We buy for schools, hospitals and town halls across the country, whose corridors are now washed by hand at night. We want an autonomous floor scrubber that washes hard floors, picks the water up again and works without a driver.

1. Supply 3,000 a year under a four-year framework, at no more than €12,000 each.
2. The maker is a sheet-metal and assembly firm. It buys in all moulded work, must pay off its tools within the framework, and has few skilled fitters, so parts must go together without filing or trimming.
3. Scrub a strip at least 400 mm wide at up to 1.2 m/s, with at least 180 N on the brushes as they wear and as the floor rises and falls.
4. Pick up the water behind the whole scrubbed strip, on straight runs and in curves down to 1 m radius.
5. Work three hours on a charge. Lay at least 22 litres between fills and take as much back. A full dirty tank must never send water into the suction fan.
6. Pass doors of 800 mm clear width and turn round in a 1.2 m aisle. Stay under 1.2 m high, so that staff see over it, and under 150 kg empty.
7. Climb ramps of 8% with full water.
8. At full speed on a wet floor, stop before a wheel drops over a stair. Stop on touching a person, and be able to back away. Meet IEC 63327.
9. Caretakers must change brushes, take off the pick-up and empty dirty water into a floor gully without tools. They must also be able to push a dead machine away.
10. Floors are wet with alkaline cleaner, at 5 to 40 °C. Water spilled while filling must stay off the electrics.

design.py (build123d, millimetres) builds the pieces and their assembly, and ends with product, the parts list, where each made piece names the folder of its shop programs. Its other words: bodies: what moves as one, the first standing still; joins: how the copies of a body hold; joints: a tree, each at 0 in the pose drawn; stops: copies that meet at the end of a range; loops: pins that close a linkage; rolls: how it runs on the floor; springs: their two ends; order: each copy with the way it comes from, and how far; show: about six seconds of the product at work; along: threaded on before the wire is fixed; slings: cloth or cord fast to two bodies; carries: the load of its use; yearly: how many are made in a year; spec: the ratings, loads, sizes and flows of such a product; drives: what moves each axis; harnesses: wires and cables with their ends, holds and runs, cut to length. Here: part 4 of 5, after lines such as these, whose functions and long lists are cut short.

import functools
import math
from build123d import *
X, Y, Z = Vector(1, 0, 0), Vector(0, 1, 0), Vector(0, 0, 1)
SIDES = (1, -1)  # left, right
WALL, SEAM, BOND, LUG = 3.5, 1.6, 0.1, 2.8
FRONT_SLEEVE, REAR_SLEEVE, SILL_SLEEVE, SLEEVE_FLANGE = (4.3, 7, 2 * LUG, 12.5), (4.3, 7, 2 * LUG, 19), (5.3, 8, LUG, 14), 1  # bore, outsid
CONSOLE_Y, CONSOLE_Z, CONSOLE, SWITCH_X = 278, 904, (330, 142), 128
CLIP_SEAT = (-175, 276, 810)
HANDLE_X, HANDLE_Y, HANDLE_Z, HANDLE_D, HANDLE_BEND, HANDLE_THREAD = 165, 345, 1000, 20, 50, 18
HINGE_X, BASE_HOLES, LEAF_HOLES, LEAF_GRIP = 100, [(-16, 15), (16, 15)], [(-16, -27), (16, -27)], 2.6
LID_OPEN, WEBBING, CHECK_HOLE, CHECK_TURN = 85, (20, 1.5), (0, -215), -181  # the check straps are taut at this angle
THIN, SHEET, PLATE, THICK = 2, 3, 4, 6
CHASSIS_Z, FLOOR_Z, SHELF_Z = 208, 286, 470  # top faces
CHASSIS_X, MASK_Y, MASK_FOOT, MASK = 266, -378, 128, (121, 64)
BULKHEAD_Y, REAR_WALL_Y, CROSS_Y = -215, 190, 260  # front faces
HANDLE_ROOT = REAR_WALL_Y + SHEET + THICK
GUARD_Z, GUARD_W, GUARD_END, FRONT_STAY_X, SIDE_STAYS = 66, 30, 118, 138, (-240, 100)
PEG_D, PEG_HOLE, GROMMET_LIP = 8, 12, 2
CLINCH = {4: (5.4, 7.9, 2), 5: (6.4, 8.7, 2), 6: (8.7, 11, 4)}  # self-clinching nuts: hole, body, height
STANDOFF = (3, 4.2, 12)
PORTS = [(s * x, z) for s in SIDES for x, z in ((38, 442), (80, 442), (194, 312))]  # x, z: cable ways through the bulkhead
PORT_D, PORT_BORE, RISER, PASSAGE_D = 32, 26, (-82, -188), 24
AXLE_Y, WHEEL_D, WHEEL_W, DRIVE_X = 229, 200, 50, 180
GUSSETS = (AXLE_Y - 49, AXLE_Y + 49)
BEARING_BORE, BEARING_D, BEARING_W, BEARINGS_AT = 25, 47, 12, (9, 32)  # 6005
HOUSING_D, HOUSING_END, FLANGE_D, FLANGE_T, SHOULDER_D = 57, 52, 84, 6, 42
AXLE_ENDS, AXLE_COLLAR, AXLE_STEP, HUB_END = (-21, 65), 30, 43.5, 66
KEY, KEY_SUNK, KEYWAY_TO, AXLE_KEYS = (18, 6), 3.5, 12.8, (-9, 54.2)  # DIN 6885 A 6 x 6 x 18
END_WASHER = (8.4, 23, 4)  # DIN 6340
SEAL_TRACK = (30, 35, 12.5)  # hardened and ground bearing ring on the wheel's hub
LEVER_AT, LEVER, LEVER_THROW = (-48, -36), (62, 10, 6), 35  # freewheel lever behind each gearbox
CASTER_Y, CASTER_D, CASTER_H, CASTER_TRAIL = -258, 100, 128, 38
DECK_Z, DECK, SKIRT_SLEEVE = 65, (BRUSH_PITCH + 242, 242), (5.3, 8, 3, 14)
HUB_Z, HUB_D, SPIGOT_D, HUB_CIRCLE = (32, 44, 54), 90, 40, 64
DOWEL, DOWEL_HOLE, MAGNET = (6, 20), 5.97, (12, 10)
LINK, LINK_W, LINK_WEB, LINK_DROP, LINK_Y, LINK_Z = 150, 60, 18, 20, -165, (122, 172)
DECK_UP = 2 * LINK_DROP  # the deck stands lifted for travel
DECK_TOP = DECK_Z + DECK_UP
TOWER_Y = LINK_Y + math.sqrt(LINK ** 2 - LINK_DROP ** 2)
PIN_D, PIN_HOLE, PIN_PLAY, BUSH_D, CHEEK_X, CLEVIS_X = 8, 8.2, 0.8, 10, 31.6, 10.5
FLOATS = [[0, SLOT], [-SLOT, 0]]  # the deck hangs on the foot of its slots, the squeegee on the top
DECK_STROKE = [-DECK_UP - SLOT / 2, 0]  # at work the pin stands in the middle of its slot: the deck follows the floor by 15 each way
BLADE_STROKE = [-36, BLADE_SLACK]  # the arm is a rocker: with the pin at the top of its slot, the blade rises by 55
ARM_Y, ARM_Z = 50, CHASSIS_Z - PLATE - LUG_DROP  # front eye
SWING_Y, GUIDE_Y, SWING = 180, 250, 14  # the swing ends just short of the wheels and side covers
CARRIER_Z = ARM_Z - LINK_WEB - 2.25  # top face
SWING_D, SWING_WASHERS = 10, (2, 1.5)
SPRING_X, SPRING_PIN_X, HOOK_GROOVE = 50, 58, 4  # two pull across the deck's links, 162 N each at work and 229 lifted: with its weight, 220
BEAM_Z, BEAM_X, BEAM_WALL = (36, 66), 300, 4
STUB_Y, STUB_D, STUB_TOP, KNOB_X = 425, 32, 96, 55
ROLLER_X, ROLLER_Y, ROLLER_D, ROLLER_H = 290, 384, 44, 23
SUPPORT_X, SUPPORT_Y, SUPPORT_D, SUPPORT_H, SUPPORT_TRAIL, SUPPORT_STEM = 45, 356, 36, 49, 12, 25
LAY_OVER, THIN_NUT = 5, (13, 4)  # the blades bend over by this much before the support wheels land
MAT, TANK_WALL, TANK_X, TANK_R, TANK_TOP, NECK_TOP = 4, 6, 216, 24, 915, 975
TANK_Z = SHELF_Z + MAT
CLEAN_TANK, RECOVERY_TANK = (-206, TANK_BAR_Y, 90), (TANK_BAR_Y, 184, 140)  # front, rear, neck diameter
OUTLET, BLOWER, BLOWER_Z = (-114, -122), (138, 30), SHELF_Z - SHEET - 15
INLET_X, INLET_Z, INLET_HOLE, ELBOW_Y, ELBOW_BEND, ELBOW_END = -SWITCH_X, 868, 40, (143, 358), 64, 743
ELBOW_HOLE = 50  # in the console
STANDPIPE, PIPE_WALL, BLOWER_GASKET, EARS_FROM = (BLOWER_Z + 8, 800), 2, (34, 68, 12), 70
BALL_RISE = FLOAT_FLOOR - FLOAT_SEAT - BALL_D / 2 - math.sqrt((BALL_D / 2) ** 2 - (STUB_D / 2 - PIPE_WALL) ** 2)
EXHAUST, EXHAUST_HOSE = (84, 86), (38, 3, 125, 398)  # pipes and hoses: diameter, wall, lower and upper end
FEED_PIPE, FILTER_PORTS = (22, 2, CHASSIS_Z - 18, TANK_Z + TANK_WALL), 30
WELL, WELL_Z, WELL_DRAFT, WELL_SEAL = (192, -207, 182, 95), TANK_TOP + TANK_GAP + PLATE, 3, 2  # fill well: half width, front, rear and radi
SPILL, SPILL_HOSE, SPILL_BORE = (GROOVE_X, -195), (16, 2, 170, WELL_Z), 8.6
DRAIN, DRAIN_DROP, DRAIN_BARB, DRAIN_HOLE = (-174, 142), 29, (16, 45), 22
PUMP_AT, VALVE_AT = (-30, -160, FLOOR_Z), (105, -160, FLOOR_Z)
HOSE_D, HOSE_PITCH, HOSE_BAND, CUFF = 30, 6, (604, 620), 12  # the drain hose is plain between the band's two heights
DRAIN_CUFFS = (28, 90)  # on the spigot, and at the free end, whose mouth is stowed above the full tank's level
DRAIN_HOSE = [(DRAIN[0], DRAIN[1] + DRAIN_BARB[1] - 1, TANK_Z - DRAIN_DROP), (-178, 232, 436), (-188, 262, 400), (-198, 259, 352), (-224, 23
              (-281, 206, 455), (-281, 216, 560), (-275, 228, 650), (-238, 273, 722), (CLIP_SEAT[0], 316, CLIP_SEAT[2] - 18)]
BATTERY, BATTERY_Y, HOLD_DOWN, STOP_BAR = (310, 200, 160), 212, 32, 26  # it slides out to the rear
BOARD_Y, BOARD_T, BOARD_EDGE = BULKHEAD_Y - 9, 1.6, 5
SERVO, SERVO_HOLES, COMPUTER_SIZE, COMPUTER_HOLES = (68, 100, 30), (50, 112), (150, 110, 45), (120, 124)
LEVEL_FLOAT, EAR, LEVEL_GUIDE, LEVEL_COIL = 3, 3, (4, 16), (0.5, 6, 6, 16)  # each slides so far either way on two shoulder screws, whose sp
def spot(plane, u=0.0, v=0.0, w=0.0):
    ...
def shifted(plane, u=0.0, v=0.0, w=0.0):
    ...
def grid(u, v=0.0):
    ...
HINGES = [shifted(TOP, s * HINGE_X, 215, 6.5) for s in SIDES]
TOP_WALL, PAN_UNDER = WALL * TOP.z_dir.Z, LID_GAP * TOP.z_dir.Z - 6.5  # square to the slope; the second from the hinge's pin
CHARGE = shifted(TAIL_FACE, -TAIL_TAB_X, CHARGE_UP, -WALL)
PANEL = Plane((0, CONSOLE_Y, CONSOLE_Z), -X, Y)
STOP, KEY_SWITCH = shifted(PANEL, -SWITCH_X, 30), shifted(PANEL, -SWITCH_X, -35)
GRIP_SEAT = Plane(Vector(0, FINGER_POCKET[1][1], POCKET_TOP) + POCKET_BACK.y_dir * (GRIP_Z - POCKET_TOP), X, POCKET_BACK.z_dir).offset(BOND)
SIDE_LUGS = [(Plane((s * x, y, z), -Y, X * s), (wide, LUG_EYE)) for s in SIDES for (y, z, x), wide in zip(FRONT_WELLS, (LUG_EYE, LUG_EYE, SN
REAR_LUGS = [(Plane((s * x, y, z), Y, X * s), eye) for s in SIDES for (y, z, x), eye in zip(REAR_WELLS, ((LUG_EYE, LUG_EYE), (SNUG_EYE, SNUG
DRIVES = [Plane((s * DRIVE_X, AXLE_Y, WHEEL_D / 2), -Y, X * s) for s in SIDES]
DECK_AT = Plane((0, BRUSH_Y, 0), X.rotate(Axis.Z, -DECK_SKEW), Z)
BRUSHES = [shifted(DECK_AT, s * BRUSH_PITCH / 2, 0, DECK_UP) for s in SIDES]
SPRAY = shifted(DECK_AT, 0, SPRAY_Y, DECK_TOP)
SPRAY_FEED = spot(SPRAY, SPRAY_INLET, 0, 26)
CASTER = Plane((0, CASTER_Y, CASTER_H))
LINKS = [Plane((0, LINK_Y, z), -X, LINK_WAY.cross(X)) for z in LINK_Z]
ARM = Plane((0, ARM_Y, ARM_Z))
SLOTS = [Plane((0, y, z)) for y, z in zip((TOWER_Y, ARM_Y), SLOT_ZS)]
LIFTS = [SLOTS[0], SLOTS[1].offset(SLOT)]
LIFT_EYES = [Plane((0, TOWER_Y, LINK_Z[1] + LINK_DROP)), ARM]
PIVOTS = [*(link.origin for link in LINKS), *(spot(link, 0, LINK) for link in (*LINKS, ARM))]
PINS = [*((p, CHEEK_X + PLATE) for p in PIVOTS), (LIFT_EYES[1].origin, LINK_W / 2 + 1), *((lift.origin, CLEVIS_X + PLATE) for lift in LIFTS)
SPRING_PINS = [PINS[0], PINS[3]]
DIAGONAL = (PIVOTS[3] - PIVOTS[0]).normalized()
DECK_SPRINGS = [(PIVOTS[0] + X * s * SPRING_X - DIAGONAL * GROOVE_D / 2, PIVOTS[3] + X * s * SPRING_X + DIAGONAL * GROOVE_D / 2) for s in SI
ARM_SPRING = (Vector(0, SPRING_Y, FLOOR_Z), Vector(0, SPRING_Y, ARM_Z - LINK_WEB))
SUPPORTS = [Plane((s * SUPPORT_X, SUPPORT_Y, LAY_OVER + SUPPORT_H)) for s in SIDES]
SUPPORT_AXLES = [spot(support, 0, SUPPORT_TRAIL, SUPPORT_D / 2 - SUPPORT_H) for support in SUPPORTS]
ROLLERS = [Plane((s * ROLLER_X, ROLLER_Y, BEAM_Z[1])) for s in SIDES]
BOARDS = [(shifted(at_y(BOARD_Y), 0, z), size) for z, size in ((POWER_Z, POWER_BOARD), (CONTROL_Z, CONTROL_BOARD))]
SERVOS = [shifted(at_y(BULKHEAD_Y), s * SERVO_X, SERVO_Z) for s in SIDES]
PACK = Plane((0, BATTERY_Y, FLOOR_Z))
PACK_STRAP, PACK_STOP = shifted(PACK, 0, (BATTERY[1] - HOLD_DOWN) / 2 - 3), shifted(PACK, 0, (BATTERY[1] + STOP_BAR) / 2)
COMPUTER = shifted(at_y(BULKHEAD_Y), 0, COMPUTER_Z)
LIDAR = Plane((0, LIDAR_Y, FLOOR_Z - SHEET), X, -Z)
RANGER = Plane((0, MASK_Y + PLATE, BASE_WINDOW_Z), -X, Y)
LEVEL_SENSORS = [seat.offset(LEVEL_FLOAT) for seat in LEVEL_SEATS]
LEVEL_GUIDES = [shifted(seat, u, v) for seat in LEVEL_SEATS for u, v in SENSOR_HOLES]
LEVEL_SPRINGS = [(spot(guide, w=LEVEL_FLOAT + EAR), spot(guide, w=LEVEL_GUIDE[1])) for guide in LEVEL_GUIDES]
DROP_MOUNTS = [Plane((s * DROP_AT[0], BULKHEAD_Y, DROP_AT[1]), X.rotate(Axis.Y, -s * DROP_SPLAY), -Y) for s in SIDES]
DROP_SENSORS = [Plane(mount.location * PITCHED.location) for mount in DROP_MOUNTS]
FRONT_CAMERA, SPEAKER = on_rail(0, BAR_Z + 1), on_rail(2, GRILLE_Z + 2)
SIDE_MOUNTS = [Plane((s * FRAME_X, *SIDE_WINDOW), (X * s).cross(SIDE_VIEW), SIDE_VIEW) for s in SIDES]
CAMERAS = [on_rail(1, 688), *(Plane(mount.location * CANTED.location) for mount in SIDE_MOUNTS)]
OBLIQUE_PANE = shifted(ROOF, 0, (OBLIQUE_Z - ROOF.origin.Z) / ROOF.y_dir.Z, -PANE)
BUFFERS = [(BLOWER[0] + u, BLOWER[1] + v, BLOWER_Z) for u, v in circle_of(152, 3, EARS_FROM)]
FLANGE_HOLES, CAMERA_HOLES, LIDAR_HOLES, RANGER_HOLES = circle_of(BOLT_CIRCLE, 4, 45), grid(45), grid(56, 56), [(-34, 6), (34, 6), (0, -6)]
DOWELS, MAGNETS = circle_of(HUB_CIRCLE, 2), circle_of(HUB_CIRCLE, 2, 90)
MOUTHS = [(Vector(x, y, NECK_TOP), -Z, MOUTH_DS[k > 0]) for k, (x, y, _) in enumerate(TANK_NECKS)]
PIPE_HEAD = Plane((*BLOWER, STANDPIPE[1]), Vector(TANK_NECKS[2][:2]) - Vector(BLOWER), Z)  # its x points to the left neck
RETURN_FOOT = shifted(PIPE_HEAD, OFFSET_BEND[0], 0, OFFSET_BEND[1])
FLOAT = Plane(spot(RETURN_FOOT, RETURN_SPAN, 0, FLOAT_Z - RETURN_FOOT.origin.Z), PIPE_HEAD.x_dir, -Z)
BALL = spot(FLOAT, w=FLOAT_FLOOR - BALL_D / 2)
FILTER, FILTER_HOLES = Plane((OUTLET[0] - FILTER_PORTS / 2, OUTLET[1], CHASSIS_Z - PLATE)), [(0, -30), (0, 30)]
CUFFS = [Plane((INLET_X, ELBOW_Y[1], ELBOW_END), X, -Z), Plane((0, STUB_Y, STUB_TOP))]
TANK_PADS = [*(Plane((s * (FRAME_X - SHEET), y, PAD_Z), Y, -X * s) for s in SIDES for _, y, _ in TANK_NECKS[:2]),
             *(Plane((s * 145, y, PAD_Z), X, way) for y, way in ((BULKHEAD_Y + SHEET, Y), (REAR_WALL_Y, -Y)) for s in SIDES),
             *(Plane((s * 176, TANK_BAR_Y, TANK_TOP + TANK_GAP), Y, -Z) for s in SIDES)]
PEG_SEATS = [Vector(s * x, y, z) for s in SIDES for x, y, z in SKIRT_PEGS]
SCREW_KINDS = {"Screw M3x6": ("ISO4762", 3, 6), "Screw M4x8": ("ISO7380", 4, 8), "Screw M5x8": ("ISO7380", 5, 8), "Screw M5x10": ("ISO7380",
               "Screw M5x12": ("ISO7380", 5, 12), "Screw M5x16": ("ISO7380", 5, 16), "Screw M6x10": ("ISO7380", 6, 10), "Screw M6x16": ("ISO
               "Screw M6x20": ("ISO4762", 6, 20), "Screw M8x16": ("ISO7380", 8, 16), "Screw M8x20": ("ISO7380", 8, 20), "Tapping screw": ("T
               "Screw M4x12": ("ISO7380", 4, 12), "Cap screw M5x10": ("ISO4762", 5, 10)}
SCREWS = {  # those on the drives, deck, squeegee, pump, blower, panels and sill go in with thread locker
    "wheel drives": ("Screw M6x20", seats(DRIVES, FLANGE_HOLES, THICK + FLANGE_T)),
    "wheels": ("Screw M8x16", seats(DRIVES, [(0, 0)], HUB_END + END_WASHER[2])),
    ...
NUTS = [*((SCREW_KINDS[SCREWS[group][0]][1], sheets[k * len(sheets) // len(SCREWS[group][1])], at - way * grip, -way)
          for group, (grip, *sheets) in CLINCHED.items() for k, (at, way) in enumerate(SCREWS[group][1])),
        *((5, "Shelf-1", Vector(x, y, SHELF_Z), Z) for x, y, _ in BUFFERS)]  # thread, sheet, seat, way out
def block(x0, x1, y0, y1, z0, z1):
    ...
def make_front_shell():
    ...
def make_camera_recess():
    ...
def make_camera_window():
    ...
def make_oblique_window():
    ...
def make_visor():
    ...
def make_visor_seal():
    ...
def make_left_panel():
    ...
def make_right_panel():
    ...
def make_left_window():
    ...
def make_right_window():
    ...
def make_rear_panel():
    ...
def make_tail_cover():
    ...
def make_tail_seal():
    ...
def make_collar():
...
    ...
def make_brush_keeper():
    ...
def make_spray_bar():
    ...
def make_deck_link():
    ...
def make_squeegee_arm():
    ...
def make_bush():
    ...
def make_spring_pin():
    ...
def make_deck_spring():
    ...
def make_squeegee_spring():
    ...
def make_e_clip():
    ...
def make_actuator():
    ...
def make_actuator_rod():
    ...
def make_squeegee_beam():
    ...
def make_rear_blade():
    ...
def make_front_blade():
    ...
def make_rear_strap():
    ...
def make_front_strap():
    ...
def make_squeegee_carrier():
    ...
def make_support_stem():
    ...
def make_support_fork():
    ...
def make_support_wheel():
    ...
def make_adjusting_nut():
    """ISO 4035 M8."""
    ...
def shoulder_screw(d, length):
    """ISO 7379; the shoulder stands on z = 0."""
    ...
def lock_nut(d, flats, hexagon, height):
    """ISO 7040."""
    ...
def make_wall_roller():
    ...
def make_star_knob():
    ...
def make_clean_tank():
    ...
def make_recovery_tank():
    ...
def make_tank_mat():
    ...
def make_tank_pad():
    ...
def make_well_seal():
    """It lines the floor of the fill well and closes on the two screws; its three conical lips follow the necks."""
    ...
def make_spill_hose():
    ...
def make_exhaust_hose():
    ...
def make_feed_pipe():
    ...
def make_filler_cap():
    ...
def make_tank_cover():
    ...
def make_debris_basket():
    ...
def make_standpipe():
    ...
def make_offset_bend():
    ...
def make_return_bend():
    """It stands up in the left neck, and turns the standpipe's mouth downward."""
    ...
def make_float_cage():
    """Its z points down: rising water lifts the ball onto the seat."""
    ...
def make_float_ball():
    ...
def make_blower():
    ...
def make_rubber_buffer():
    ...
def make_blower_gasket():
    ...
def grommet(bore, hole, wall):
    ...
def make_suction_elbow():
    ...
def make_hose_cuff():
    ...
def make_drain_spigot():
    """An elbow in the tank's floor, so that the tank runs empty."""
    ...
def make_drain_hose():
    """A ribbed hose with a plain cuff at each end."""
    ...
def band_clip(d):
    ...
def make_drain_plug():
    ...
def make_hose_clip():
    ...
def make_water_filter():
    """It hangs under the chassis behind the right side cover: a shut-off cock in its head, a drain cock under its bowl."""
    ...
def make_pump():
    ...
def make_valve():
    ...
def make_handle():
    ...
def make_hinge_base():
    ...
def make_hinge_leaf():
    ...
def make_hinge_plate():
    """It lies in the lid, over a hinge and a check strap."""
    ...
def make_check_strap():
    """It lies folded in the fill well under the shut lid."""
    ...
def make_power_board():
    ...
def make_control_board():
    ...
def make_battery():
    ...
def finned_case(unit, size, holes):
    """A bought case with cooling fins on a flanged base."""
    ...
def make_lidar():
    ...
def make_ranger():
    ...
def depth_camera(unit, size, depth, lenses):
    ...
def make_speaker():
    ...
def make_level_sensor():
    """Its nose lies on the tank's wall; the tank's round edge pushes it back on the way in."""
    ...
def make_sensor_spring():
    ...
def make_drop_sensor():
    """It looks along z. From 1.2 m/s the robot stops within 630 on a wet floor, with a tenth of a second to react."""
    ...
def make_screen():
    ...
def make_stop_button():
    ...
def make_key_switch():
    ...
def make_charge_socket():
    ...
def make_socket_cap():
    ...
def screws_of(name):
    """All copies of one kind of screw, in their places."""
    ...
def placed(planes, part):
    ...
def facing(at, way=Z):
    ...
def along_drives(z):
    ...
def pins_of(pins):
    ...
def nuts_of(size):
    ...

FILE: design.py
def under_heads(groups, part, depth=0.0):
    return placed([facing(at - way * depth, way) for group in groups for at, way in SCREWS[group][1]], part)


NECKS = [facing(at) for at, *_ in MOUTHS]
SWING_PINS = [facing((0, y, ARM_Z - LINK_WEB), -Z) for y in (SWING_Y, GUIDE_Y)]
CASTER_AXLE = spot(CASTER, 0, CASTER_TRAIL, CASTER_D / 2 - CASTER_H)

if __name__ == "__main__":
    assembly = Compound(children=[
        Location() * make_chassis(),  # Chassis-1
        *placed([Plane((0, 0, (CHASSIS_Z + FLOOR_Z - SHEET) / 2), X * s, Z * s) for s in SIDES], make_pedestal_wall()),  # Pedestal wall
        Location((0, CROSS_Y + SHEET / 2, CHASSIS_Z)) * make_cross_plate(),  # Cross plate-1
        *placed([Plane(at) for at in PEG_SEATS[3::4]], make_skirt_tab()),  # Skirt tab
        *placed([facing(at, -Z) for at in PEG_SEATS], grommet(PEG_D, PEG_HOLE, PLATE)),  # Peg grommet
        Location() * make_guard_rail(),  # Guard rail-1
        *placed([Plane((s * FRONT_STAY_X, 0, 0)) for s in SIDES], make_front_stay()),  # Front stay
        *placed([Plane((s * CHASSIS_X, y, GUARD_Z), X * s, Z) for s in SIDES for y in SIDE_STAYS], make_side_stay()),  # Side stay
        *placed([Plane((s * 148, MASK_Y + 14, CHASSIS_Z - PLATE), (4 * s, 1, 0), Z) for s in SIDES], make_window_mask()),  # Window mask
        Location() * make_floor_plate(),  # Floor plate-1
        *placed([Plane(drive.origin, Y * s, X * s) for drive, s in zip(DRIVES, SIDES)], make_wheel_bracket()),  # Wheel bracket
        *placed([Plane((s * DRIVE_X, y, CHASSIS_Z - PLATE), -X * s, Z) for s in SIDES for y in GUSSETS], make_wheel_gusset()),  # Wheel gusset
        CASTER.location * make_caster_bracket(),  # Caster bracket-1
        *placed([Plane((s * (CHEEK_X + PLATE / 2), LINK_Y, CHASSIS_Z - PLATE)) for s in SIDES], make_link_hanger()),  # Link hanger
        *placed([shifted(Plane(PIVOTS[4]), s * (CHEEK_X + PLATE / 2)) for s in SIDES], make_clevis_lug()),  # Clevis lug
        *placed([shifted(slot, s * (CLEVIS_X + PLATE / 2)) for slot in SLOTS for s in SIDES], make_slotted_lug()),  # Slotted lug
        SLOTS[0].location * make_actuator_bridge(),  # Actuator bridge-1
        SLOTS[1].location * make_squeegee_bridge(),  # Squeegee bridge-1
        Location() * make_bulkhead(),  # Bulkhead-1
        Location() * make_left_frame(),  # Left frame-1
        Location() * make_right_frame(),  # Right frame-1
        Location() * make_rear_wall(),  # Rear wall-1
        *placed([Plane((s * HANDLE_X, HANDLE_ROOT, HANDLE_Z)) for s in SIDES], make_handle_pad()),  # Handle pad
        Location() * make_shelf(),  # Shelf-1
        Location() * make_tank_bar(),  # Tank bar-1
        PACK.location * make_battery_fence(),  # Battery fence-1
        PACK_STRAP.location * make_battery_strap(),  # Battery strap-1
        PACK_STOP.location * make_battery_stop(),  # Battery stop-1
        PACK_STRAP.offset(BATTERY[2] + 2).location * block(-140, 140, -12.5, 12.5, -3, 0),  # Battery pad-1
        Location() * make_camera_rail(),  # Camera rail-1
        *placed(SIDE_MOUNTS, make_camera_angle()),  # Camera angle
        *placed(DRIVES, make_wheel_motor()),  # Wheel motor
        *placed(DRIVES, make_wheel_motor_output()),  # Wheel motor output
        *placed(DRIVES, make_freewheel_lever()),  # Freewheel lever
        *placed(DRIVES, make_bearing_housing()),  # Bearing housing
        *placed(DRIVES, make_axle()),  # Axle
        *placed([p for z in BEARINGS_AT for p in along_drives(z)], plain_ring(BEARING_BORE, 32, BEARING_W)),  # Bearing inner ring
        *placed([p for z in BEARINGS_AT for p in along_drives(z)], plain_ring(32.1, BEARING_D, BEARING_W)),  # Bearing outer ring
        *placed(along_drives(BEARINGS_AT[0] + BEARING_W), make_bearing_spacer()),  # Bearing spacer
        *placed(along_drives(HOUSING_END - 7), plain_ring(SEAL_TRACK[1], BEARING_D, 7)),  # Shaft seal
        *placed(along_drives(BEARINGS_AT[1] + BEARING_W + 0.5), make_seal_track()),  # Seal track
        *placed([*(p for z in AXLE_KEYS for p in along_drives(z)), *(brush.offset(HUB_Z[1]) for brush in BRUSHES)], make_key()),  # Key
        *placed(DRIVES, make_wheel_rim()),  # Wheel rim
        *placed(DRIVES, make_tyre()),  # Tyre
        *placed([*along_drives(HUB_END), *(brush.offset(HUB_Z[0] - END_WASHER[2]) for brush in BRUSHES)], plain_ring(*END_WASHER)),  # End washer
        CASTER.location * make_caster_plate(),  # Caster plate-1
        CASTER.location * make_caster_fork(),  # Caster fork-1
        facing(CASTER_AXLE, X).location * make_caster_wheel(),  # Caster wheel-1
        *placed([shifted(CASTER, u, v, THICK) for u, v in grid(60, 80)], lock_nut(8, 13, 6.8, 9.2)),  # Caster nut
        Location() * make_deck_plate(),  # Deck plate-1
        *placed([Plane((s * (CHEEK_X + PLATE / 2), TOWER_Y, DECK_TOP)) for s in SIDES], make_deck_lug()),  # Deck lug
        DECK_AT.location * make_splash_skirt(),  # Splash skirt-1
        *under_heads(["splash skirt"], make_skirt_collar()),  # Skirt collar
        SPRAY.location * make_spray_bar(),  # Spray bar-1
        *placed(BRUSHES, make_brush_motor()),  # Brush motor
        *placed(BRUSHES, make_brush_motor_shaft()),  # Brush motor shaft
        *placed(BRUSHES, make_brush_hub()),  # Brush hub
        *placed([shifted(b, u, v, HUB_Z[2] - DOWEL[1]) for b in BRUSHES for u, v in DOWELS], plain_rod(*DOWEL)),  # Drive dowel
        *placed([shifted(b, u, v, HUB_Z[1]) for b in BRUSHES for u, v in MAGNETS], plain_rod(*MAGNET)),  # Magnet
        *placed(BRUSHES, make_brush()),  # Brush
        *placed(BRUSHES, make_brush_keeper()),  # Brush keeper
        *placed(LINKS, make_deck_link()),  # Deck link
        ARM.location * make_squeegee_arm(),  # Squeegee arm-1
        *placed([facing(spot(link, 0, y) + X * s * LINK_W / 2, X * s) for link in (*LINKS, ARM) for s in SIDES for y in (0, LINK)], make_bush()),  # Bush
        *pins_of([PINS[k] for k in (1, 2, 4)]),  # Link pin
        *placed([facing(at, X) for at, _ in SPRING_PINS], make_spring_pin()),  # Spring pin
        *placed([facing(start, DIAGONAL) for start, _ in DECK_SPRINGS], make_deck_spring()),  # Deck spring
        Location(ARM_SPRING[1]) * make_squeegee_spring(),  # Squeegee spring-1
        *pins_of(PINS[5:6]),  # Rod pin
        *pins_of(PINS[6:]),  # Actuator pin
        *placed([Plane(at + X * s * (half + PIN_PLAY), Y, X * s) for s, pins in zip(SIDES, (PINS, SPRING_PINS)) for at, half in pins], make_e_clip()),  # Pin clip
        *placed(LIFTS, make_actuator()),  # Actuator
        *placed(LIFT_EYES, make_actuator_rod()),  # Actuator rod
        *placed([facing(spot(eye, -8), X) for eye in LIFT_EYES], plain_ring(PIN_D + 0.04, BUSH_D, 16)),  # Eye bush
        Location() * make_squeegee_carrier(),  # Squeegee carrier-1
        *placed(SWING_PINS, shoulder_screw(SWING_D, 10)),  # Swing screw
        *placed(SWING_PINS, plain_ring(10.5, 20, SWING_WASHERS[0])),  # Slide washer
        *placed([pin.offset(10 - SWING_WASHERS[1]) for pin in SWING_PINS], plain_ring(10.2, 20, SWING_WASHERS[1])),  # Thrust washer
        *placed([facing(spot(pin, w=-SHEET)) for pin in SWING_PINS], lock_nut(8, 13, 6.8, 9.2)),  # Lock nut
        *placed(SUPPORTS, make_support_stem()),  # Support stem
        *placed(SUPPORTS, make_support_fork()),  # Support fork
        *placed([facing(at, X) for at in SUPPORT_AXLES], make_support_wheel()),  # Support wheel
        *placed([Plane((s * SUPPORT_X, SUPPORT_Y, z)) for z in (BEAM_Z[1] - THIN_NUT[1], BEAM_Z[1] + THICK) for s in SIDES], make_adjusting_nut()),  # Adjusting nut
        Location() * make_squeegee_beam(),  # Squeegee beam-1
        Location() * make_rear_blade(),  # Rear blade-1
        Location() * make_front_blade(),  # Front blade-1
        Location() * make_rear_strap(),  # Rear strap-1
        Location() * make_front_strap(),  # Front strap-1
        *placed([facing((s * KNOB_X, STUB_Y, BEAM_Z[1] + THICK)) for s in SIDES], make_star_knob()),  # Star knob
        *placed([roller.offset(0.2) for roller in ROLLERS], make_wall_roller()),  # Wall roller
        *placed([roller.offset(ROLLER_H + 0.5) for roller in ROLLERS], plain_ring(8.4, 35, 1.5)),  # Roller washer
        *placed(ROLLERS, shoulder_screw(PIN_D, ROLLER_H + 2)),  # Roller screw
        Location((0, 0, SHELF_Z)) * make_tank_mat(),  # Tank mat-1
        *placed(TANK_PADS, make_tank_pad()),  # Tank pad
        Location() * make_clean_tank(),  # Clean tank-1
        Location() * make_recovery_tank(),  # Recovery tank-1
        NECKS[0].location * make_filler_cap(),  # Filler cap-1
        *placed([NECKS[1].offset(1), NECKS[2]], make_tank_cover()),  # Tank cover
        NECKS[1].location * make_debris_basket(),  # Debris basket-1
        PIPE_HEAD.offset(STANDPIPE[0] - STANDPIPE[1]).location * make_standpipe(),  # Standpipe-1
        Location((*BLOWER, STANDPIPE[0])) * plain_ring(STUB_D, BLOWER_GASKET[1], 10),  # Pipe flange-1
        PIPE_HEAD.location * make_offset_bend(),  # Offset bend-1
        RETURN_FOOT.location * make_return_bend(),  # Return bend-1
        FLOAT.location * make_float_cage(),  # Float valve-1
        Location(BALL) * make_float_ball(),  # Float ball-1
        Location((*BLOWER, BLOWER_Z)) * make_blower(),  # Blower-1
        Location((*BLOWER, BLOWER_Z)) * make_blower_gasket(),  # Blower gasket-1
        Location((*EXHAUST, EXHAUST_HOSE[2])) * make_exhaust_hose(),  # Exhaust hose-1
        Plane((*EXHAUST, EXHAUST_HOSE[3] - 12), Y, X).location * band_clip(EXHAUST_HOSE[0]),  # Exhaust clip-1
        *placed([facing(p) for p in BUFFERS], make_rubber_buffer()),  # Rubber buffer
        facing((INLET_X, RECOVERY_TANK[1], INLET_Z), -Y).location * grommet(STUB_D - 1.4, INLET_HOLE, TANK_WALL),  # Inlet grommet-1
        facing((INLET_X, CONSOLE_Y, INLET_Z), -Y).location * grommet(STUB_D, ELBOW_HOLE, WALL),  # Elbow grommet-1
        Location((INLET_X, 0, 0)) * make_suction_elbow(),  # Suction elbow-1
        *placed(CUFFS, make_hose_cuff()),  # Hose cuff
        Location((*DRAIN, TANK_Z)) * make_drain_spigot(),  # Drain spigot-1
        Location(Vector(DRAIN_HOSE[0]) - Y * 15) * band_clip(HOSE_D),  # Hose clamp-1
        Location() * make_drain_hose(),  # Drain hose-1
        Location(Vector(DRAIN_HOSE[-1]) + Z * DRAIN_CUFFS[1]) * make_drain_plug(),  # Drain plug-1
        Location(CLIP_SEAT) * make_hose_clip(),  # Hose clip-1
        Location((*OUTLET, FEED_PIPE[2])) * make_feed_pipe(),  # Feed pipe-1
        FILTER.location * make_water_filter(),  # Water filter-1
        Location(PUMP_AT) * make_pump(),  # Pump-1
        Location(VALVE_AT) * make_valve(),  # Solenoid valve-1
        PACK.location * make_battery(),  # Battery-1
        BOARDS[0][0].location * make_power_board(),  # Power board-1
        BOARDS[1][0].location * make_control_board(),  # Control board-1
        *placed([facing(at - way * (STANDOFF[2] + BOARD_T), way) for at, way in SCREWS["boards"][1]], plain_ring(*STANDOFF)),  # Standoff
        *placed([*(facing((x, BULKHEAD_Y, z), Y) for x, z in PORTS), facing((SPRAY_FEED.X, SPRAY_FEED.Y, FLOOR_Z), -Z)], grommet(PORT_BORE, PORT_D, SHEET)),  # Cable grommet
        facing((SPRAY_FEED.X, SPRAY_FEED.Y, CHASSIS_Z), -Z).location * grommet(PASSAGE_D - 5, PASSAGE_D, PLATE),  # Hose grommet-1
        *placed(SERVOS, finned_case("Servo drive", SERVO, SERVO_HOLES)),  # Servo drive
        COMPUTER.location * finned_case("Computer", COMPUTER_SIZE, COMPUTER_HOLES),  # Computer-1
        LIDAR.location * make_lidar(),  # Lidar-1
        RANGER.location * make_ranger(),  # Range sensor-1
        FRONT_CAMERA.location * depth_camera("Front camera", (124, 29), 22, (-47, -25, 47)),  # Front camera-1
        *placed(CAMERAS, depth_camera("Depth camera", (90, 25), 19, (-25, 0, 25))),  # Depth camera
        SPEAKER.location * make_speaker(),  # Speaker-1
        *placed(LEVEL_SENSORS, make_level_sensor()),  # Level sensor
        *placed([facing(start, X) for start, _ in LEVEL_SPRINGS], make_sensor_spring()),  # Sensor spring
        *placed(LEVEL_GUIDES, shoulder_screw(*LEVEL_GUIDE)),  # Sensor screw
        *placed(DROP_MOUNTS, make_drop_bracket()),  # Drop bracket
        *placed(DROP_SENSORS, make_drop_sensor()),  # Drop sensor
        PANEL.location * make_screen(),  # Screen-1
        STOP.location * make_stop_button(),  # Stop button-1
        KEY_SWITCH.location * make_key_switch(),  # Key switch-1
        *placed([switch.offset(-WALL - 6) for switch in (STOP, KEY_SWITCH)], plain_ring(22, 29, 6)),  # Switch ring
        CHARGE.location * make_charge_socket(),  # Charge socket-1
        CHARGE.offset(-SHEET - 4).location * plain_ring(20, 27, 4),  # Socket ring-1
        CHARGE.location * make_socket_cap(),  # Socket cap-1
        Location() * make_front_shell(),  # Front shell-1
        Location() * make_camera_recess(),  # Camera recess-1
        Location() * make_camera_window(),  # Camera window-1
        OBLIQUE_PANE.location * make_oblique_window(),  # Oblique window-1
        Location() * make_visor(),  # Visor-1
        Location() * make_visor_seal(),  # Visor seal-1
        Location() * make_left_panel(),  # Left panel-1
        Location() * make_right_panel(),  # Right panel-1
        Location() * make_left_window(),  # Left window-1
        Location() * make_right_window(),  # Right window-1
        Location() * make_rear_panel(),  # Rear panel-1
        Location() * make_tail_seal(),  # Tail seal-1
        *placed([seat.offset(2 * LUG + SLEEVE_FLANGE) for seat, _ in SIDE_LUGS], limiter(*FRONT_SLEEVE)),  # Front sleeve
        *placed([seat.offset(2 * LUG + SLEEVE_FLANGE) for seat, _ in REAR_LUGS], limiter(*REAR_SLEEVE)),  # Rear sleeve
        *under_heads(["sill"], limiter(*SILL_SLEEVE)),  # Sill sleeve
        Location() * make_tail_cover(),  # Tail cover-1
        Location() * make_handle(),  # Handle-1
        Location() * make_collar(),  # Collar-1
        Location((0, 0, WELL_Z + WALL)) * make_well_seal(),  # Well seal-1
        Location((*SPILL, SPILL_HOSE[2])) * make_spill_hose(),  # Spill hose-1
        Plane((*SPILL, WELL_Z - 8), Y, X).location * band_clip(SPILL_HOSE[0]),  # Spill clip-1
        Location() * make_lid_pan(),  # Lid pan-1
        Location() * make_lid_dome(),  # Lid dome-1
        GRIP_SEAT.location * make_lid_grip(),  # Lid grip-1
        *placed(HINGES, make_hinge_base()),  # Hinge base
        *placed(HINGES, make_hinge_leaf()),  # Hinge leaf
        *placed([hinge.offset(PAN_UNDER + TOP_WALL) for hinge in HINGES], make_hinge_plate()),  # Hinge plate
        *placed([Plane((s * HINGE_X, 0, 0)) for s in SIDES], make_check_strap()),  # Check strap
        *under_heads(["checks above", "checks below"], plain_ring(5.3, 15, 1), 1),  # Large washer
        Location() * make_nose(),  # Nose-1
        Location() * make_left_skirt(),  # Left skirt-1
        Location() * make_right_skirt(),  # Right skirt-1
        Location() * make_bumper(),  # Bumper-1
        Location() * make_bumper_switch(),  # Bumper switch-1
        *nuts_of(4),  # Clinch nut M4
        *nuts_of(5),  # Clinch nut M5
        *nuts_of(6),  # Clinch nut M6
        *screws_of("Screw M3x6"),  # Screw M3x6
        *screws_of("Screw M4x8"),  # Screw M4x8
        *screws_of("Screw M4x12"),  # Screw M4x12
        *screws_of("Screw M5x8"),  # Screw M5x8
        *screws_of("Screw M5x10"),  # Screw M5x10
        *screws_of("Screw M5x12"),  # Screw M5x12
        *screws_of("Screw M5x16"),  # Screw M5x16
        *screws_of("Screw M6x10"),  # Screw M6x10
        *screws_of("Screw M6x16"),  # Screw M6x16
        *screws_of("Screw M6x20"),  # Screw M6x20
        *screws_of("Screw M8x16"),  # Screw M8x16
        *screws_of("Screw M8x20"),  # Screw M8x20
        *screws_of("Tapping screw"),  # Tapping screw
        *screws_of("Cap screw M5x10"),  # Cap screw M5x10
    ])


def copies(name, *numbers):
    return [f"{name}-{n}" for n in numbers or (1,)]


def ones(*names):
    return [f"{name}-1" for name in names]


def screws(group):
    """The names of a group's screws."""
    kind, places = SCREWS[group]
    before = sum(len(SCREWS[other][1]) for other in list(SCREWS)[:list(SCREWS).index(group)] if SCREWS[other][0] == kind)
    return copies(kind, *range(before + 1, before + len(places) + 1))


def put(names, way=None, travel=60, **words):
    return {"put": [names] if isinstance(names, str) else names, **({} if way is None else {"from": list(way), "travel": travel}), **words}


def fasten(group, which=slice(None), travel=0):
    """One step for each way that a group's screws face."""
    ways = {}
    for name, (_, way) in list(zip(screws(group), SCREWS[group][1]))[which]:
        ways.setdefault(tuple(round(v, 5) for v in way), []).append(name)
    return [put(names, way, travel or SCREW_KINDS[SCREWS[group][0]][2] + 2) for way, names in ways.items()]


def built(name, steps, way=None, travel=300, **words):
    return [{"group": name, "steps": steps}, put("@" + name, way, travel, **words)]


NUT_NAMES = [f"Clinch nut M{nut[0]}-{sum(other[0] == nut[0] for other in NUTS[:k + 1])}" for k, nut in enumerate(NUTS)]

def nuts_in(*sheets):
    return [name for name, nut in zip(NUT_NAMES, NUTS) if nut[1] in sheets]


def clinched(copy, way=None, travel=60):
    """A sheet gets its nuts on the press before it is welded or fitted."""
    ways = {}
    for name, (_, on, _, out) in zip(NUT_NAMES, NUTS):
        if on == copy:
            ways.setdefault(tuple(round(v, 5) for v in out), []).append(name)
    return built(f"{copy} with nuts", [put(copy), *(put(names, out, 5) for out, names in ways.items())], way, travel)


PIN_NAMES = ["Spring pin-1", *copies("Link pin", 1, 2), "Spring pin-2", "Link pin-3", "Rod pin-1", *copies("Actuator pin", 1, 2)]
COLLARS = copies("Skirt collar", 1, 2, 3, 4, 5, 6)
STAYS = [*copies("Front stay", 1, 2), *copies("Side stay", 1, 2, 3, 4)]
BRIDGES = ones("Actuator bridge", "Squeegee bridge")
PADDED = ones("Left frame", "Right frame", "Bulkhead", "Rear wall", "Tank bar")


def pinned(*numbers):
    return [step for n in numbers for step in (put(PIN_NAMES[n - 1], -X, 2 * (SPRING_PIN_X if "Spring" in PIN_NAMES[n - 1] else PINS[n - 1][1]) + 6), put(f"Pin clip-{n}", -Y, 14))]


def bushed(name, first):
    return [put(name), put(copies("Bush", first, first + 1), X, 10), put(copies("Bush", first + 2, first + 3), -X, 10)]


def actuator(n):
    return built(f"actuator {n}", [put([f"Actuator-{n}", f"Actuator rod-{n}"]), put(f"Eye bush-{n}", X, 25)], Z, 60)


def support(n):
    caster = [put([f"Support {part}-{n}" for part in ("stem", "fork", "wheel")]), put(f"Adjusting nut-{n}", Z)]
    return [*built(f"support {n}", caster, -Z, 60), put(f"Adjusting nut-{n + 2}", Z, 20)]


def bearing(n):
    return [f"Bearing inner ring-{n}", f"Bearing outer ring-{n}"]


def wheel_drive(n):
    out = DRIVES[n - 1].z_dir
    hub = [put(f"Bearing housing-{n}"), put(bearing(n), -out), put(f"Bearing spacer-{n}", out), put(bearing(n + 2), out), put(f"Axle-{n}", -out, 90),
           put(f"Key-{n}", -Y, 30), put(f"Key-{n + 2}", path=[[0, -5, 0], list(out * 40)]), put(f"Shaft seal-{n}", out)]
    return [put([f"Wheel motor-{n}", f"Wheel motor output-{n}", f"Freewheel lever-{n}"], path=[list(-out * 11), [0, 0, -150]]), *built(f"wheel hub {n}", hub, out, 130),
            *fasten("wheel drives", slice(4 * n - 4, 4 * n)), *built(f"wheel {n}", [put([f"Wheel rim-{n}", f"Tyre-{n}"]), put(f"Seal track-{n}", -out)], out, 90),
            put(f"End washer-{n}", out), *fasten("wheels", slice(n - 1, n))]


def made(material, finish, *names, **words):
    return {name: {"folder": name.lower().replace(" ", "_"), "material": material, "finish": finish, **words} for name in names}


def bought(what, material, finish, grams=None, threads=None):
    return {"bought": what, "material": material, "finish": finish, **({"grams": grams} if grams else {}), **({"threads": threads} if threads else {})}


def threads(d, spots, z0, z1, male=False):
    pitch = {3: 0.5, 4: 0.7, 5: 0.8, 6: 1, 8: 1.25, 20: 1, 22: 1.5}[d]
    return [{"male": male, "d": d, "pitch": pitch, "from": [u, v, z0], "to": [u, v, z1]} for u, v in spots]


def hinge(name, on, moves, at, axis, **words):
    return {"name": name, "type": "hinge", "on": on, "moves": moves, "at": list(at), "axis": list(axis), **words}


def slide(name, on, moves, at, stroke, **words):
    return {"name": name, "type": "slide", "on": on, "moves": moves, "at": list(at), "axis": list(Z), "range": stroke, **words}


def floating(name, moves, at, travel, **words):
    """A pin that turns and slides in an upright slot of the frame."""
    return {**slide(name, "frame", moves, at, {"slide": travel, "turn": [-3, 3]}, holds_by="load", **words), "type": "turn-slide", "about": list(X)}


SILVER, DARK, GLOSS, POWDER, RUBBER, BLACK = "#c3c5ca paint", "#2a2b2f plastic", "#08080b plastic", "#17181a paint", "black rubber", "black plastic"
CENTRE = [(0, 0)]
WHEEL_MOTOR = "brushless planetary gear motor 24 V 200 W, 25:1, hollow output, with spring-applied brake, encoder and a latching freewheel lever with its switch"
BRUSH_MOTOR = "dc planetary gear motor 24 V 150 W, 11:1, 270 rpm, sealed"
ACTUATOR = "electric linear actuator 24 V, 750 N, 12 mm/s, stroke 60, long rear eye, self-locking, IP65, with end switches and potentiometer"
WHEEL = "drive wheel 200 x 50, polyurethane on aluminium, bore 20 with keyway"
CASTOR = "sealed machine caster, crowned 100 mm polyurethane wheel, plate with holes 80 x 60, 150 kg"
DISC_BRUSH = "disc brush 230 mm, polypropylene bristles, with keeper plate"
SUPPORT = "swivel stem caster, 36 mm polyurethane wheel, M8 x 25, 20 kg"
FLOAT_VALVE = "ball float shut-off with screen for 32 mm pipe"
TORQUE_HINGE = "torque hinge 60 x 60 with one long leaf, 4 N m, for M5"

product = {
    "name": "Autonomous floor scrubber",
    "yearly": 3000,
    "pieces": {
        **made("mild steel S235", POWDER, "Chassis", "Window mask", "Pedestal wall", "Cross plate", "Floor plate", "Wheel bracket", "Caster bracket", "Link hanger", "Clevis lug", "Slotted lug", "Actuator bridge", "Squeegee bridge",
               "Bulkhead", "Left frame", "Right frame", "Rear wall", "Shelf", "Squeegee carrier", "Guard rail", "Front stay", "Side stay", "Skirt tab", "Battery fence", "Handle pad", "Wheel gusset"),
        **made("mild steel S235", "zinc steel", "Tank bar", "Battery strap", "Battery stop", "Camera rail", "Camera angle", "Drop bracket", "Deck link", "Squeegee arm", "Hinge plate"),
        **made("stainless steel 304", "stainless steel", "Deck plate", "Deck lug", "Rear strap", "Front strap", "Suction elbow", "Deck spring", "Squeegee spring", "Sensor spring"),
        **made("stainless steel 303", "stainless steel", "Axle", "Bearing spacer", "Spring pin"),
        **made("aluminium 6061-T6", "aluminium", "Bearing housing", "Brush hub"),
        **made("aluminium 6061-T4", POWDER, "Handle"),
        **made("aluminium A380", POWDER, "Squeegee beam"),
        **made("ABS", SILVER, "Front shell", "Camera recess", "Left panel", "Right panel", "Tail cover", "Nose", "Left skirt", "Right skirt"),
        **made("ABS", DARK, "Rear panel", "Collar", "Lid pan", "Lid dome", "Lid grip"),
        **made("PC", GLOSS, "Visor", "Camera window", "Left window", "Right window"),
        **made("acrylic", GLOSS, "Oblique window"),
        **made("rubber EPDM", RUBBER, "Bumper", "Splash skirt", "Filler cap", "Tank cover", "Well seal", "Spill hose", "Exhaust hose"),
        **made("rubber NR", "#8fa3ab rubber", "Rear blade", "Front blade"),
        **made("foam", "dark grey foam", "Tank mat", "Tank pad", "Blower gasket"),
        **made("HDPE", "#55585e plastic", "Clean tank", "Recovery tank", "Standpipe", "Feed pipe"),
        **made("acetal (POM)", BLACK, "Wall roller"),
        **made("FR4", "green", "Power board", "Control board"),
        "Wheel motor": bought(WHEEL_MOTOR, "steel", "black paint", 3300, threads(6, FLANGE_HOLES, 0, -12)),
        "Wheel motor output": bought(WHEEL_MOTOR, "steel", "steel", 230),
        "Freewheel lever": bought(WHEEL_MOTOR, "steel", "red paint", 50),
        "Wheel rim": bought(WHEEL, "aluminium", "aluminium", 720),
        "Tyre": bought(WHEEL, "polyurethane", RUBBER, 500),
        "Bearing inner ring": {"bought": "BEARING 6005"},
        "Bearing outer ring": {"bought": "BEARING 6005"},
        "Shaft seal": bought("radial shaft seal 35 x 47 x 7 with dust lip", "rubber NBR", RUBBER, 12),
        "Seal track": bought("hardened and ground seal sleeve 30 x 35 x 12.5 with lead-in", "stainless steel", "steel"),
        "Key": bought("parallel key DIN 6885 A 6 x 6 x 18", "stainless steel", "steel"),
        "End washer": bought("thick washer DIN 6340 M8", "stainless steel", "steel"),
        "Caster plate": bought(CASTOR, "zinc steel", "zinc steel", 295),
        "Caster fork": bought(CASTOR, "zinc steel", "zinc steel", 304),
        "Caster wheel": bought(CASTOR, "polyurethane", "#3a3c40 plastic", 198),
        "Brush motor": bought(BRUSH_MOTOR, "steel", "black paint", 2900, threads(6, FLANGE_HOLES, DECK_Z, DECK_Z + 12)),
        "Brush motor shaft": bought(BRUSH_MOTOR, "stainless steel", "steel", 160, threads(8, CENTRE, HUB_Z[0] + 1, HUB_Z[0] + 18)),
        "Drive dowel": {"bought": "ISO2338 6x20"},
        "Magnet": {"bought": "MAGNET 12x10"},
        "Brush": bought(DISC_BRUSH, "PP", BLACK, 600),
        "Brush keeper": bought(DISC_BRUSH, "steel", "zinc steel", 78),
        "Spray bar": bought("two-jet solution manifold for 6 mm tube", "PP", BLACK, 50),
        "Bush": bought("flanged polymer bush 8 x 10 x 4", "acetal", "grey plastic"),
        "Eye bush": bought("polymer sleeve bush 8 x 10 x 16", "acetal", "grey plastic"),
        "Link pin": bought("grooved clevis pin 8 x 75", "stainless steel", "steel"),
        "Rod pin": bought("grooved clevis pin 8 x 66", "stainless steel", "steel"),
        "Actuator pin": bought("grooved clevis pin 8 x 33", "stainless steel", "steel"),
        "Pin clip": {"bought": "DIN6799 6"},
        "Actuator": bought(ACTUATOR, "aluminium", "aluminium", 680),
        "Actuator rod": bought(ACTUATOR, "stainless steel", "chrome", 200),
        "Swing screw": bought("shoulder screw 10 x 10, M8, ISO 7379", "stainless steel", "steel", None, threads(8, CENTRE, 0, -13, True)),
        "Roller screw": bought("shoulder screw 8 x 25, M6, ISO 7379", "stainless steel", "steel", None, threads(6, CENTRE, 0, -11, True)),
        "Sensor screw": bought("shoulder screw 4 x 16, M3", "stainless steel", "steel", None, threads(3, CENTRE, 0, -4, True)),
        "Slide washer": {"bought": "NYLON M10"},
        "Thrust washer": bought("polymer thrust washer 10 x 20 x 1.5", "acetal", "grey plastic"),
        "Support stem": bought(SUPPORT, "stainless steel", "steel", 26, threads(8, CENTRE, 0, SUPPORT_STEM, True)),
        "Support fork": bought(SUPPORT, "stainless steel", "steel", 34),
        "Support wheel": bought(SUPPORT, "polyurethane", "#3a3c40 plastic", 15),
        "Adjusting nut": {"bought": "ISO4035 M8", "finish": "stainless steel"},
        "Roller washer": bought("body washer 8.4 x 35 x 1.5", "stainless steel", "steel"),
        "Lock nut": {"bought": "ISO7040 M8"},
        "Caster nut": {"bought": "ISO7040 M8"},
        **{f"Clinch nut M{d}": {"bought": f"CLINCH M{d}"} for d in CLINCH},
        "Skirt collar": bought("flanged compression limiter M5, 8 x 3", "stainless steel", "steel"),
        **{name: bought(f"flanged compression limiter M{bore:.0f}, {d} x {length:g}, flange {flange}", "stainless steel", "steel")
           for name, (bore, d, length, flange) in (("Front sleeve", FRONT_SLEEVE), ("Rear sleeve", REAR_SLEEVE), ("Sill sleeve", SILL_SLEEVE))},
        "Visor seal": bought("self-adhesive closed-cell EPDM foam strip 8 x 3", "foam", "black foam"),
        "Tail seal": bought("self-adhesive closed-cell EPDM foam strip 15 x 8", "foam", "black foam"),
        "Large washer": bought("large washer ISO 7093 M5, 15 x 1", "stainless steel", "steel"),
        "Check strap": bought("polyester webbing 20 mm with two eyelets", "webbing", "black fabric", 12),
        "Battery pad": bought("self-adhesive foam strip 25 x 3", "foam", "dark grey foam"),
        "Star knob": bought("star knob 40, M8x20 stud, DIN 6336", "PA6", BLACK, 30, threads(8, CENTRE, 0, -20, True)),
        "Debris basket": bought("mesh debris basket 125 x 200 with sealing rim", "stainless steel", "steel", 220),
        "Float valve": bought(FLOAT_VALVE, "PP", "white plastic", 25),
        "Float ball": bought(FLOAT_VALVE, "PP", "white plastic", 12),
        "Offset bend": bought("offset pipe bend 32 mm with snap socket and spigot", "HDPE", BLACK),
        "Return bend": bought("180 degree pipe bend 32 mm with snap socket and spigot", "HDPE", BLACK),
        "Pipe flange": bought("weld-on pipe collar 32 x 68 x 10", "HDPE", BLACK),
        "Blower": bought("brushless bypass vacuum blower 24 V 220 W with muffler and 32 mm hose spigot", "aluminium", "aluminium", 1500),
        "Rubber buffer": bought("rubber buffer 15 x 15, M5 stud and M5 socket", "rubber NR", RUBBER, 9, threads(5, CENTRE, 0, 6) + threads(5, CENTRE, 15, 21, True)),
        "Inlet grommet": bought("pipe grommet 32 x 40", "rubber EPDM", RUBBER),
        "Elbow grommet": bought("soft pipe grommet 32 x 50", "rubber EPDM", RUBBER),
        "Peg grommet": bought("rubber grommet 8 x 12", "rubber EPDM", RUBBER),
        "Cable grommet": bought("rubber grommet 26 x 32", "rubber EPDM", RUBBER),
        "Hose grommet": bought("rubber grommet 19 x 24", "rubber EPDM", RUBBER),
        "Drain spigot": bought("weld-in elbow with barb for 24 mm hose", "HDPE", BLACK),
        **{name: bought(f"spring band hose clip {d} x 12", "spring steel", "zinc steel") for name, d in (("Hose clamp", HOSE_D), ("Exhaust clip", EXHAUST_HOSE[0]), ("Spill clip", SPILL_HOSE[0]))},
        "Drain hose": bought("ribbed drain hose 24 mm with cuffs", "TPU", BLACK, 180),
        "Hose cuff": bought("vacuum hose cuff 32 mm", "TPE", RUBBER),
        "Drain plug": bought("drain hose plug 24 mm", "rubber EPDM", RUBBER),
        "Hose clip": bought("stand-off pipe clip 30 mm, M5", "PA6", BLACK, None, [{"male": False, "d": 5, "pitch": 0.8, "from": [0, 0, 0], "to": [0, 15, 0]}]),
        "Water filter": bought("bowl strainer with shut-off and drain cocks, push-in 22 and 6 mm", "PP", "white plastic", 110),
        "Pump": bought("diaphragm water pump 24 V 12 W", "PA6", BLACK, 420),
        "Solenoid valve": bought("water solenoid valve 24 V 5 W", "PA6", "grey plastic", 140),
        "Battery": bought("LiFePO4 battery pack 25.6 V 80 Ah with protection, 50 A fuse, thermistor, and a switched, fused charge port with drive interlock", "steel", "#2f4f7f paint", 17000),
        "Standoff": {"bought": "STANDOFF M3x12"},
        "Servo drive": bought("brushless servo drive 24 V, 10 A, 25 A peak, CAN, two inputs for safe torque off and safe brake control, and a forward limit input", "aluminium", "aluminium", 260),
        "Computer": bought("fanless navigation computer 24 V 25 W with radio, inertial unit and amplifier", "aluminium", "dark grey paint", 900),
        "Lidar": bought("planar lidar 270 degrees 24 V 4 W, Ethernet", "aluminium", GLOSS, 350, threads(4, LIDAR_HOLES, 0, 8)),
        "Range sensor": bought("ultrasonic range sensor bar 5 V 1 W", "ABS", BLACK, 110, threads(4, RANGER_HOLES, 0, 8)),
        "Drop sensor": bought("infrared time-of-flight drop sensor 5 V 0.4 W, 2 degree beam, 100 Hz, switches at a taught range to 4 m", "ABS", BLACK, 15),
        "Front camera": bought("depth camera 124 mm, USB 3, 5 V 3 W", "aluminium", BLACK, 110, threads(3, CAMERA_HOLES, 0, 6)),
        "Depth camera": bought("depth camera 90 mm, USB 3, 5 V 2 W", "aluminium", BLACK, 70, threads(3, CAMERA_HOLES, 0, 6)),
        "Speaker": bought("boxed speaker 8 ohm 5 W", "ABS", BLACK, 70, threads(3, CAMERA_HOLES, 0, 6)),
        "Level sensor": bought("capacitive through-wall level sensor 5 V", "ABS", "white plastic", 15),
        "Screen": bought("7 inch touch screen with adhesive gasket, USB-C, 5 V 4 W", "glass", GLOSS, 380),
        "Stop button": bought("emergency stop button 22 mm, 40 mm head, twist release, 2 NC", "PA6", "red plastic", 56, threads(22, CENTRE, -13, -0.5, True)),
        "Key switch": bought("key switch 22 mm, 24 V 6 A", "zinc", "chrome", 60, threads(22, CENTRE, -13, -0.5, True)),
        "Switch ring": bought("fixing ring M22 x 1.5", "PA6", "grey plastic", 4, threads(22, CENTRE, 0, 6)),
        "Charge socket": bought("two-pole charge socket M20, 30 A, with pilot contact", "PA6", BLACK, 25, threads(20, CENTRE, -12, 0, True)),
        "Socket cap": bought("sealing cap 24 mm with pull tab", "rubber EPDM", RUBBER),
        "Socket ring": bought("fixing ring M20 x 1", "PA6", BLACK, 3, threads(20, CENTRE, 0, 4)),
        "Hinge base": bought(TORQUE_HINGE, "zinc", "black paint", 60),
        "Hinge leaf": bought(TORQUE_HINGE, "zinc", "black paint", 75),
        "Bumper switch": bought("normally closed safety switch strip 14 x 6, 24 V 1 A, self-adhesive", "TPE", RUBBER, 70),
        **{name: {"bought": f"{standard} {'M' * (standard != 'TAPPING')}{d}x{length}", "finish": "stainless steel"} for name, (standard, d, length) in SCREW_KINDS.items()},
    },
    "bodies": {
        "frame": ["Chassis-1"],
        **{f"{side} wheel": [*(f"{name}-{n}" for name in ("Wheel motor output", "Axle", "Bearing spacer", "Wheel rim", "Tyre", "Seal track", "End washer")), *copies("Bearing inner ring", n, n + 2),
                             *copies("Key", n, n + 2), screws("wheels")[n - 1]] for n, side in ((1, "left"), (2, "right"))},
        "caster fork": ["Caster fork-1"],
        "caster wheel": ["Caster wheel-1"],
        **{f"{side} {body}": [f"{name}-{n}"] for n, side in ((1, "left"), (2, "right"))
           for body, name in (("freewheel", "Freewheel lever"), ("support fork", "Support fork"), ("support wheel", "Support wheel"))},
        "float": ["Float ball-1"],
        "lower link": ["Deck link-1", *copies("Bush", 1, 2, 3, 4)],
        "upper link": ["Deck link-2", *copies("Bush", 5, 6, 7, 8)],
        "deck": [*ones("Deck plate", "Splash skirt", "Spray bar"), *copies("Deck lug", 1, 2), *copies("Brush motor", 1, 2), "Link pin-2", "Spring pin-2", *copies("Pin clip", 3, 4, 10),
                 *screws("brush motors"), *screws("splash skirt"), *screws("spray bar"), *nuts_in("Deck plate-1"), *COLLARS],
        **{f"{side} brush": [f"Brush motor shaft-{n}", f"Brush hub-{n}", f"Brush-{n}", f"Brush keeper-{n}", f"Key-{n + 4}", f"End washer-{n + 2}", *copies("Drive dowel", 2 * n - 1, 2 * n),
                             *copies("Magnet", 2 * n - 1, 2 * n), screws("hubs")[n - 1]] for n, side in ((1, "left"), (2, "right"))},
        "deck actuator": ["Actuator-1", "Actuator pin-1", "Pin clip-7"],
        "deck rod": ["Actuator rod-1", "Eye bush-1"],
        "squeegee arm": [*ones("Squeegee arm", "Rod pin"), "Pin clip-6", *copies("Bush", 9, 10, 11, 12), *copies("Swing screw", 1, 2), *copies("Slide washer", 1, 2), *copies("Thrust washer", 1, 2), *copies("Lock nut", 1, 2)],
        "squeegee": [*ones("Squeegee carrier", "Squeegee beam", "Rear blade", "Front blade", "Rear strap", "Front strap"), *copies("Star knob", 1, 2), *copies("Roller screw", 1, 2),
                     *copies("Roller washer", 1, 2), *copies("Support stem", 1, 2), *copies("Adjusting nut", 1, 2, 3, 4), "Hose cuff-2", *screws("rear strap"), *screws("front strap")],
        "left roller": ["Wall roller-1"],
        "right roller": ["Wall roller-2"],
        "squeegee actuator": ["Actuator-2", "Actuator pin-2", "Pin clip-8"],
        "squeegee rod": ["Actuator rod-2", "Eye bush-2"],
        "lid": [*ones("Lid pan", "Lid dome", "Lid grip"), *copies("Hinge leaf", 1, 2), *copies("Hinge plate", 1, 2), *nuts_in(*copies("Hinge plate", 1, 2)), *copies("Large washer", 1, 2),
                *screws("lid leaves"), *screws("checks above"), *screws("lid")],
    },
    "joins": [
        # MIG fillet welds
        *([name, "Chassis-1", "weld"] for name in (*copies("Pedestal wall", 1, 2), *copies("Window mask", 1, 2), *copies("Wheel bracket", 1, 2), "Caster bracket-1", *copies("Link hanger", 1, 2), *copies("Clevis lug", 1, 2))),
        *([name, "Floor plate-1", "weld"] for name in (*copies("Pedestal wall", 1, 2), *BRIDGES, "Battery fence-1")),
        *([stay, name, "weld"] for stay in STAYS for name in ones("Chassis", "Guard rail")),
        *([f"Wheel gusset-{n}", name, "weld"] for n in (1, 2, 3, 4) for name in ("Chassis-1", f"Wheel bracket-{(n + 1) // 2}")),
        *([pad, "Rear wall-1", "weld"] for pad in copies("Handle pad", 1, 2)),
        *(["Cross plate-1", name, "weld"] for name in (*ones("Chassis", "Floor plate"), *copies("Pedestal wall", 1, 2), *copies("Skirt tab", 1, 2))),
        *([f"Slotted lug-{n}", BRIDGES[(n - 1) // 2], "weld"] for n in (1, 2, 3, 4)),
        *([side, cross, "weld"] for side in ones("Left frame", "Right frame") for cross in ones("Bulkhead", "Shelf", "Rear wall")),
        *(["Shelf-1", wall, "weld"] for wall in ones("Bulkhead", "Rear wall")),
        *([lug, "Deck plate-1", "weld"] for lug in copies("Deck lug", 1, 2)),
        # Hot-air welds in polyethylene
        ["Standpipe-1", "Recovery tank-1", "weld"], ["Drain spigot-1", "Recovery tank-1", "weld"], ["Feed pipe-1", "Clean tank-1", "weld"], ["Pipe flange-1", "Standpipe-1", "weld"],
        # Fits, clips and magnets
        *([name, nut[1], "press"] for name, nut in zip(NUT_NAMES, NUTS)),
        *([f"Bearing outer ring-{n}", f"Bearing housing-{2 - n % 2}", "press"] for n in (1, 2, 3, 4)),
        *([f"Bearing inner ring-{n}", f"Axle-{2 - n % 2}", "press"] for n in (1, 2, 3, 4)),
        *([f"Eye bush-{n}", f"Actuator rod-{n}", "press"] for n in (1, 2)),
        *([f"Shaft seal-{n}", f"Bearing housing-{n}", "press"] for n in (1, 2)),
        *([f"Seal track-{n}", f"Wheel rim-{n}", "press"] for n in (1, 2)),
        *([f"Bush-{n + 1}", ("Deck link-1", "Deck link-2", "Squeegee arm-1")[n // 4], "press"] for n in range(12)),
        *(join for n in (1, 2, 3, 4) for join in ([f"Drive dowel-{n}", f"Brush hub-{(n + 1) // 2}", "press"], [f"Magnet-{n}", f"Brush hub-{(n + 1) // 2}", "glue"],
                                                  [f"Brush keeper-{(n + 1) // 2}", f"Magnet-{n}", "magnet"])),
        *([f"Pin clip-{n}", pin, "snap"] for n, pin in enumerate([*PIN_NAMES, *copies("Spring pin", 1, 2)], 1)),
        *([f"Standoff-{n + 1}", "Bulkhead-1", "press"] for n in range(len(screws("boards")))),
        *([f"Cable grommet-{n + 1}", "Bulkhead-1", "snap"] for n in range(len(PORTS))),
        ["Hose grommet-1", "Chassis-1", "snap"], [f"Cable grommet-{len(PORTS) + 1}", "Floor plate-1", "snap"],
        *(join for n in range(1, len(PEG_SEATS) + 1) for join in ([f"Peg grommet-{n}", "Chassis-1" if n % 4 else f"Skirt tab-{n // 4}", "snap"], ["Left skirt-1" if n <= 4 else "Right skirt-1", f"Peg grommet-{n}", "press"])),
        ["Inlet grommet-1", "Recovery tank-1", "snap"], ["Suction elbow-1", "Inlet grommet-1", "press"], ["Elbow grommet-1", "Rear panel-1", "snap"],
        ["Offset bend-1", "Standpipe-1", "snap"], ["Return bend-1", "Offset bend-1", "snap"], ["Float valve-1", "Return bend-1", "snap"], ["Socket cap-1", "Charge socket-1", "press"],
        ["Exhaust hose-1", "Blower-1", "press"], ["Exhaust clip-1", "Exhaust hose-1", "clamp"], ["Spill hose-1", "Collar-1", "press"], ["Spill clip-1", "Spill hose-1", "clamp"],
        ["Filler cap-1", "Clean tank-1", "press"], *([cover, "Recovery tank-1", "press"] for cover in copies("Tank cover", 1, 2)), ["Debris basket-1", "Recovery tank-1", "rests"],
        ["Drain hose-1", "Drain spigot-1", "press"], ["Drain plug-1", "Drain hose-1", "press"], ["Drain hose-1", "Hose clip-1", "clamp"], ["Hose clamp-1", "Drain hose-1", "clamp"],
        ["Hose cuff-1", "Suction elbow-1", "press"], ["Hose cuff-2", "Squeegee beam-1", "press"],
        # Thread locker on the screws that turn
        *([screw, shaft, "glue"] for group, name in (("wheels", "Axle"), ("hubs", "Brush motor shaft")) for screw, shaft in zip(screws(group), copies(name, 1, 2))),
        # Adhesive film under the foams, well seal, screen and switch strip; liquid adhesive for the mouldings
        ["Battery pad-1", "Battery strap-1", "glue"], ["Tank mat-1", "Shelf-1", "glue"], ["Blower gasket-1", "Blower-1", "glue"], ["Screen-1", "Rear panel-1", "glue"], ["Lid grip-1", "Lid pan-1", "glue"],
        ["Well seal-1", "Collar-1", "glue"], ["Visor seal-1", "Collar-1", "glue"], ["Tail seal-1", "Rear panel-1", "glue"], *([f"Tank pad-{n + 1}", PADDED[n // 2], "glue"] for n in range(len(TANK_PADS))),
        ["Camera recess-1", "Front shell-1", "glue"], ["Visor-1", "Front shell-1", "glue"], ["Camera window-1", "Camera recess-1", "glue"], ["Oblique window-1", "Camera recess-1", "glue"],
        ["Left window-1", "Left panel-1", "glue"], ["Right window-1", "Right panel-1", "glue"], ["Bumper-1", "Nose-1", "glue"], ["Bumper switch-1", "Nose-1", "glue"],
    ],
    "joints": [
        hinge("left wheel", "frame", "left wheel", DRIVES[0].origin, X),
        hinge("right wheel", "frame", "right wheel", DRIVES[1].origin, X),
        hinge("caster swivel", "frame", "caster fork", CASTER.origin, Z),
        hinge("caster wheel", "caster fork", "caster wheel", CASTER_AXLE, X),
        *(hinge(f"{side} freewheel", "frame", f"{side} freewheel", spot(DRIVES[n - 1], LEVER_AT[0], 0, LEVER_AT[1]), -Z * SIDES[n - 1], range=[0, LEVER_THROW],
                holds_by=[f"Wheel motor-{n}", f"Freewheel lever-{n}"]) for n, side in ((1, "left"), (2, "right"))),
        # The floor moves deck and squeegee against their weight and springs
        floating("deck float", "deck actuator", LIFTS[0].origin, FLOATS[0], after={"deck lift": -DECK_UP}),
        slide("deck lift", "deck actuator", "deck rod", LIFTS[0].origin - Z * 150, DECK_STROKE, after={"deck float.slide": 0}),
        hinge("upper link", "frame", "upper link", PIVOTS[1], X),
        hinge("lower link", "frame", "lower link", PIVOTS[0], X),
        hinge("deck level", "upper link", "deck", PIVOTS[3], X),
        hinge("left brush", "deck", "left brush", spot(BRUSHES[0], w=DECK_Z), -Z),
        hinge("right brush", "deck", "right brush", spot(BRUSHES[1], w=DECK_Z), Z),
        floating("squeegee float", "squeegee actuator", LIFTS[1].origin, FLOATS[1], after={"squeegee lift": 0}),
        slide("squeegee lift", "squeegee actuator", "squeegee rod", LIFTS[1].origin - Z * 150, BLADE_STROKE, after={"squeegee float.slide": 0}),
        hinge("squeegee arm", "frame", "squeegee arm", PIVOTS[4], X),
        hinge("squeegee swing", "squeegee arm", "squeegee", (0, SWING_Y, CARRIER_Z), Z, range=[-SWING, SWING], holds_by="load"),
        hinge("left roller", "squeegee", "left roller", spot(ROLLERS[0], w=12), Z),
        hinge("right roller", "squeegee", "right roller", spot(ROLLERS[1], w=12), Z),
        *(joint for side, stem, axle in zip(("left", "right"), SUPPORTS, SUPPORT_AXLES) for joint in (
            hinge(f"{side} support swivel", "squeegee", f"{side} support fork", stem.origin, Z), hinge(f"{side} support wheel", f"{side} support fork", f"{side} support wheel", axle, X))),
        slide("float", "frame", "float", BALL, [0, BALL_RISE], holds_by="load"),
        # The hinges' friction holds the lid, and the check straps end its range
        hinge("lid", "frame", "lid", HINGES[0].origin, -X, range=[0, LID_OPEN], holds_by=["Hinge base-1", "Hinge leaf-1"]),
    ],
    "loops": [
        {"between": ["lower link", "deck"], "at": list(PIVOTS[2]), "axis": list(X)},
        {"between": ["deck rod", "deck"], "at": list(PIVOTS[3]), "axis": list(X)},
        {"between": ["squeegee rod", "squeegee arm"], "at": list(LIFT_EYES[1].origin), "axis": list(X)},
    ],
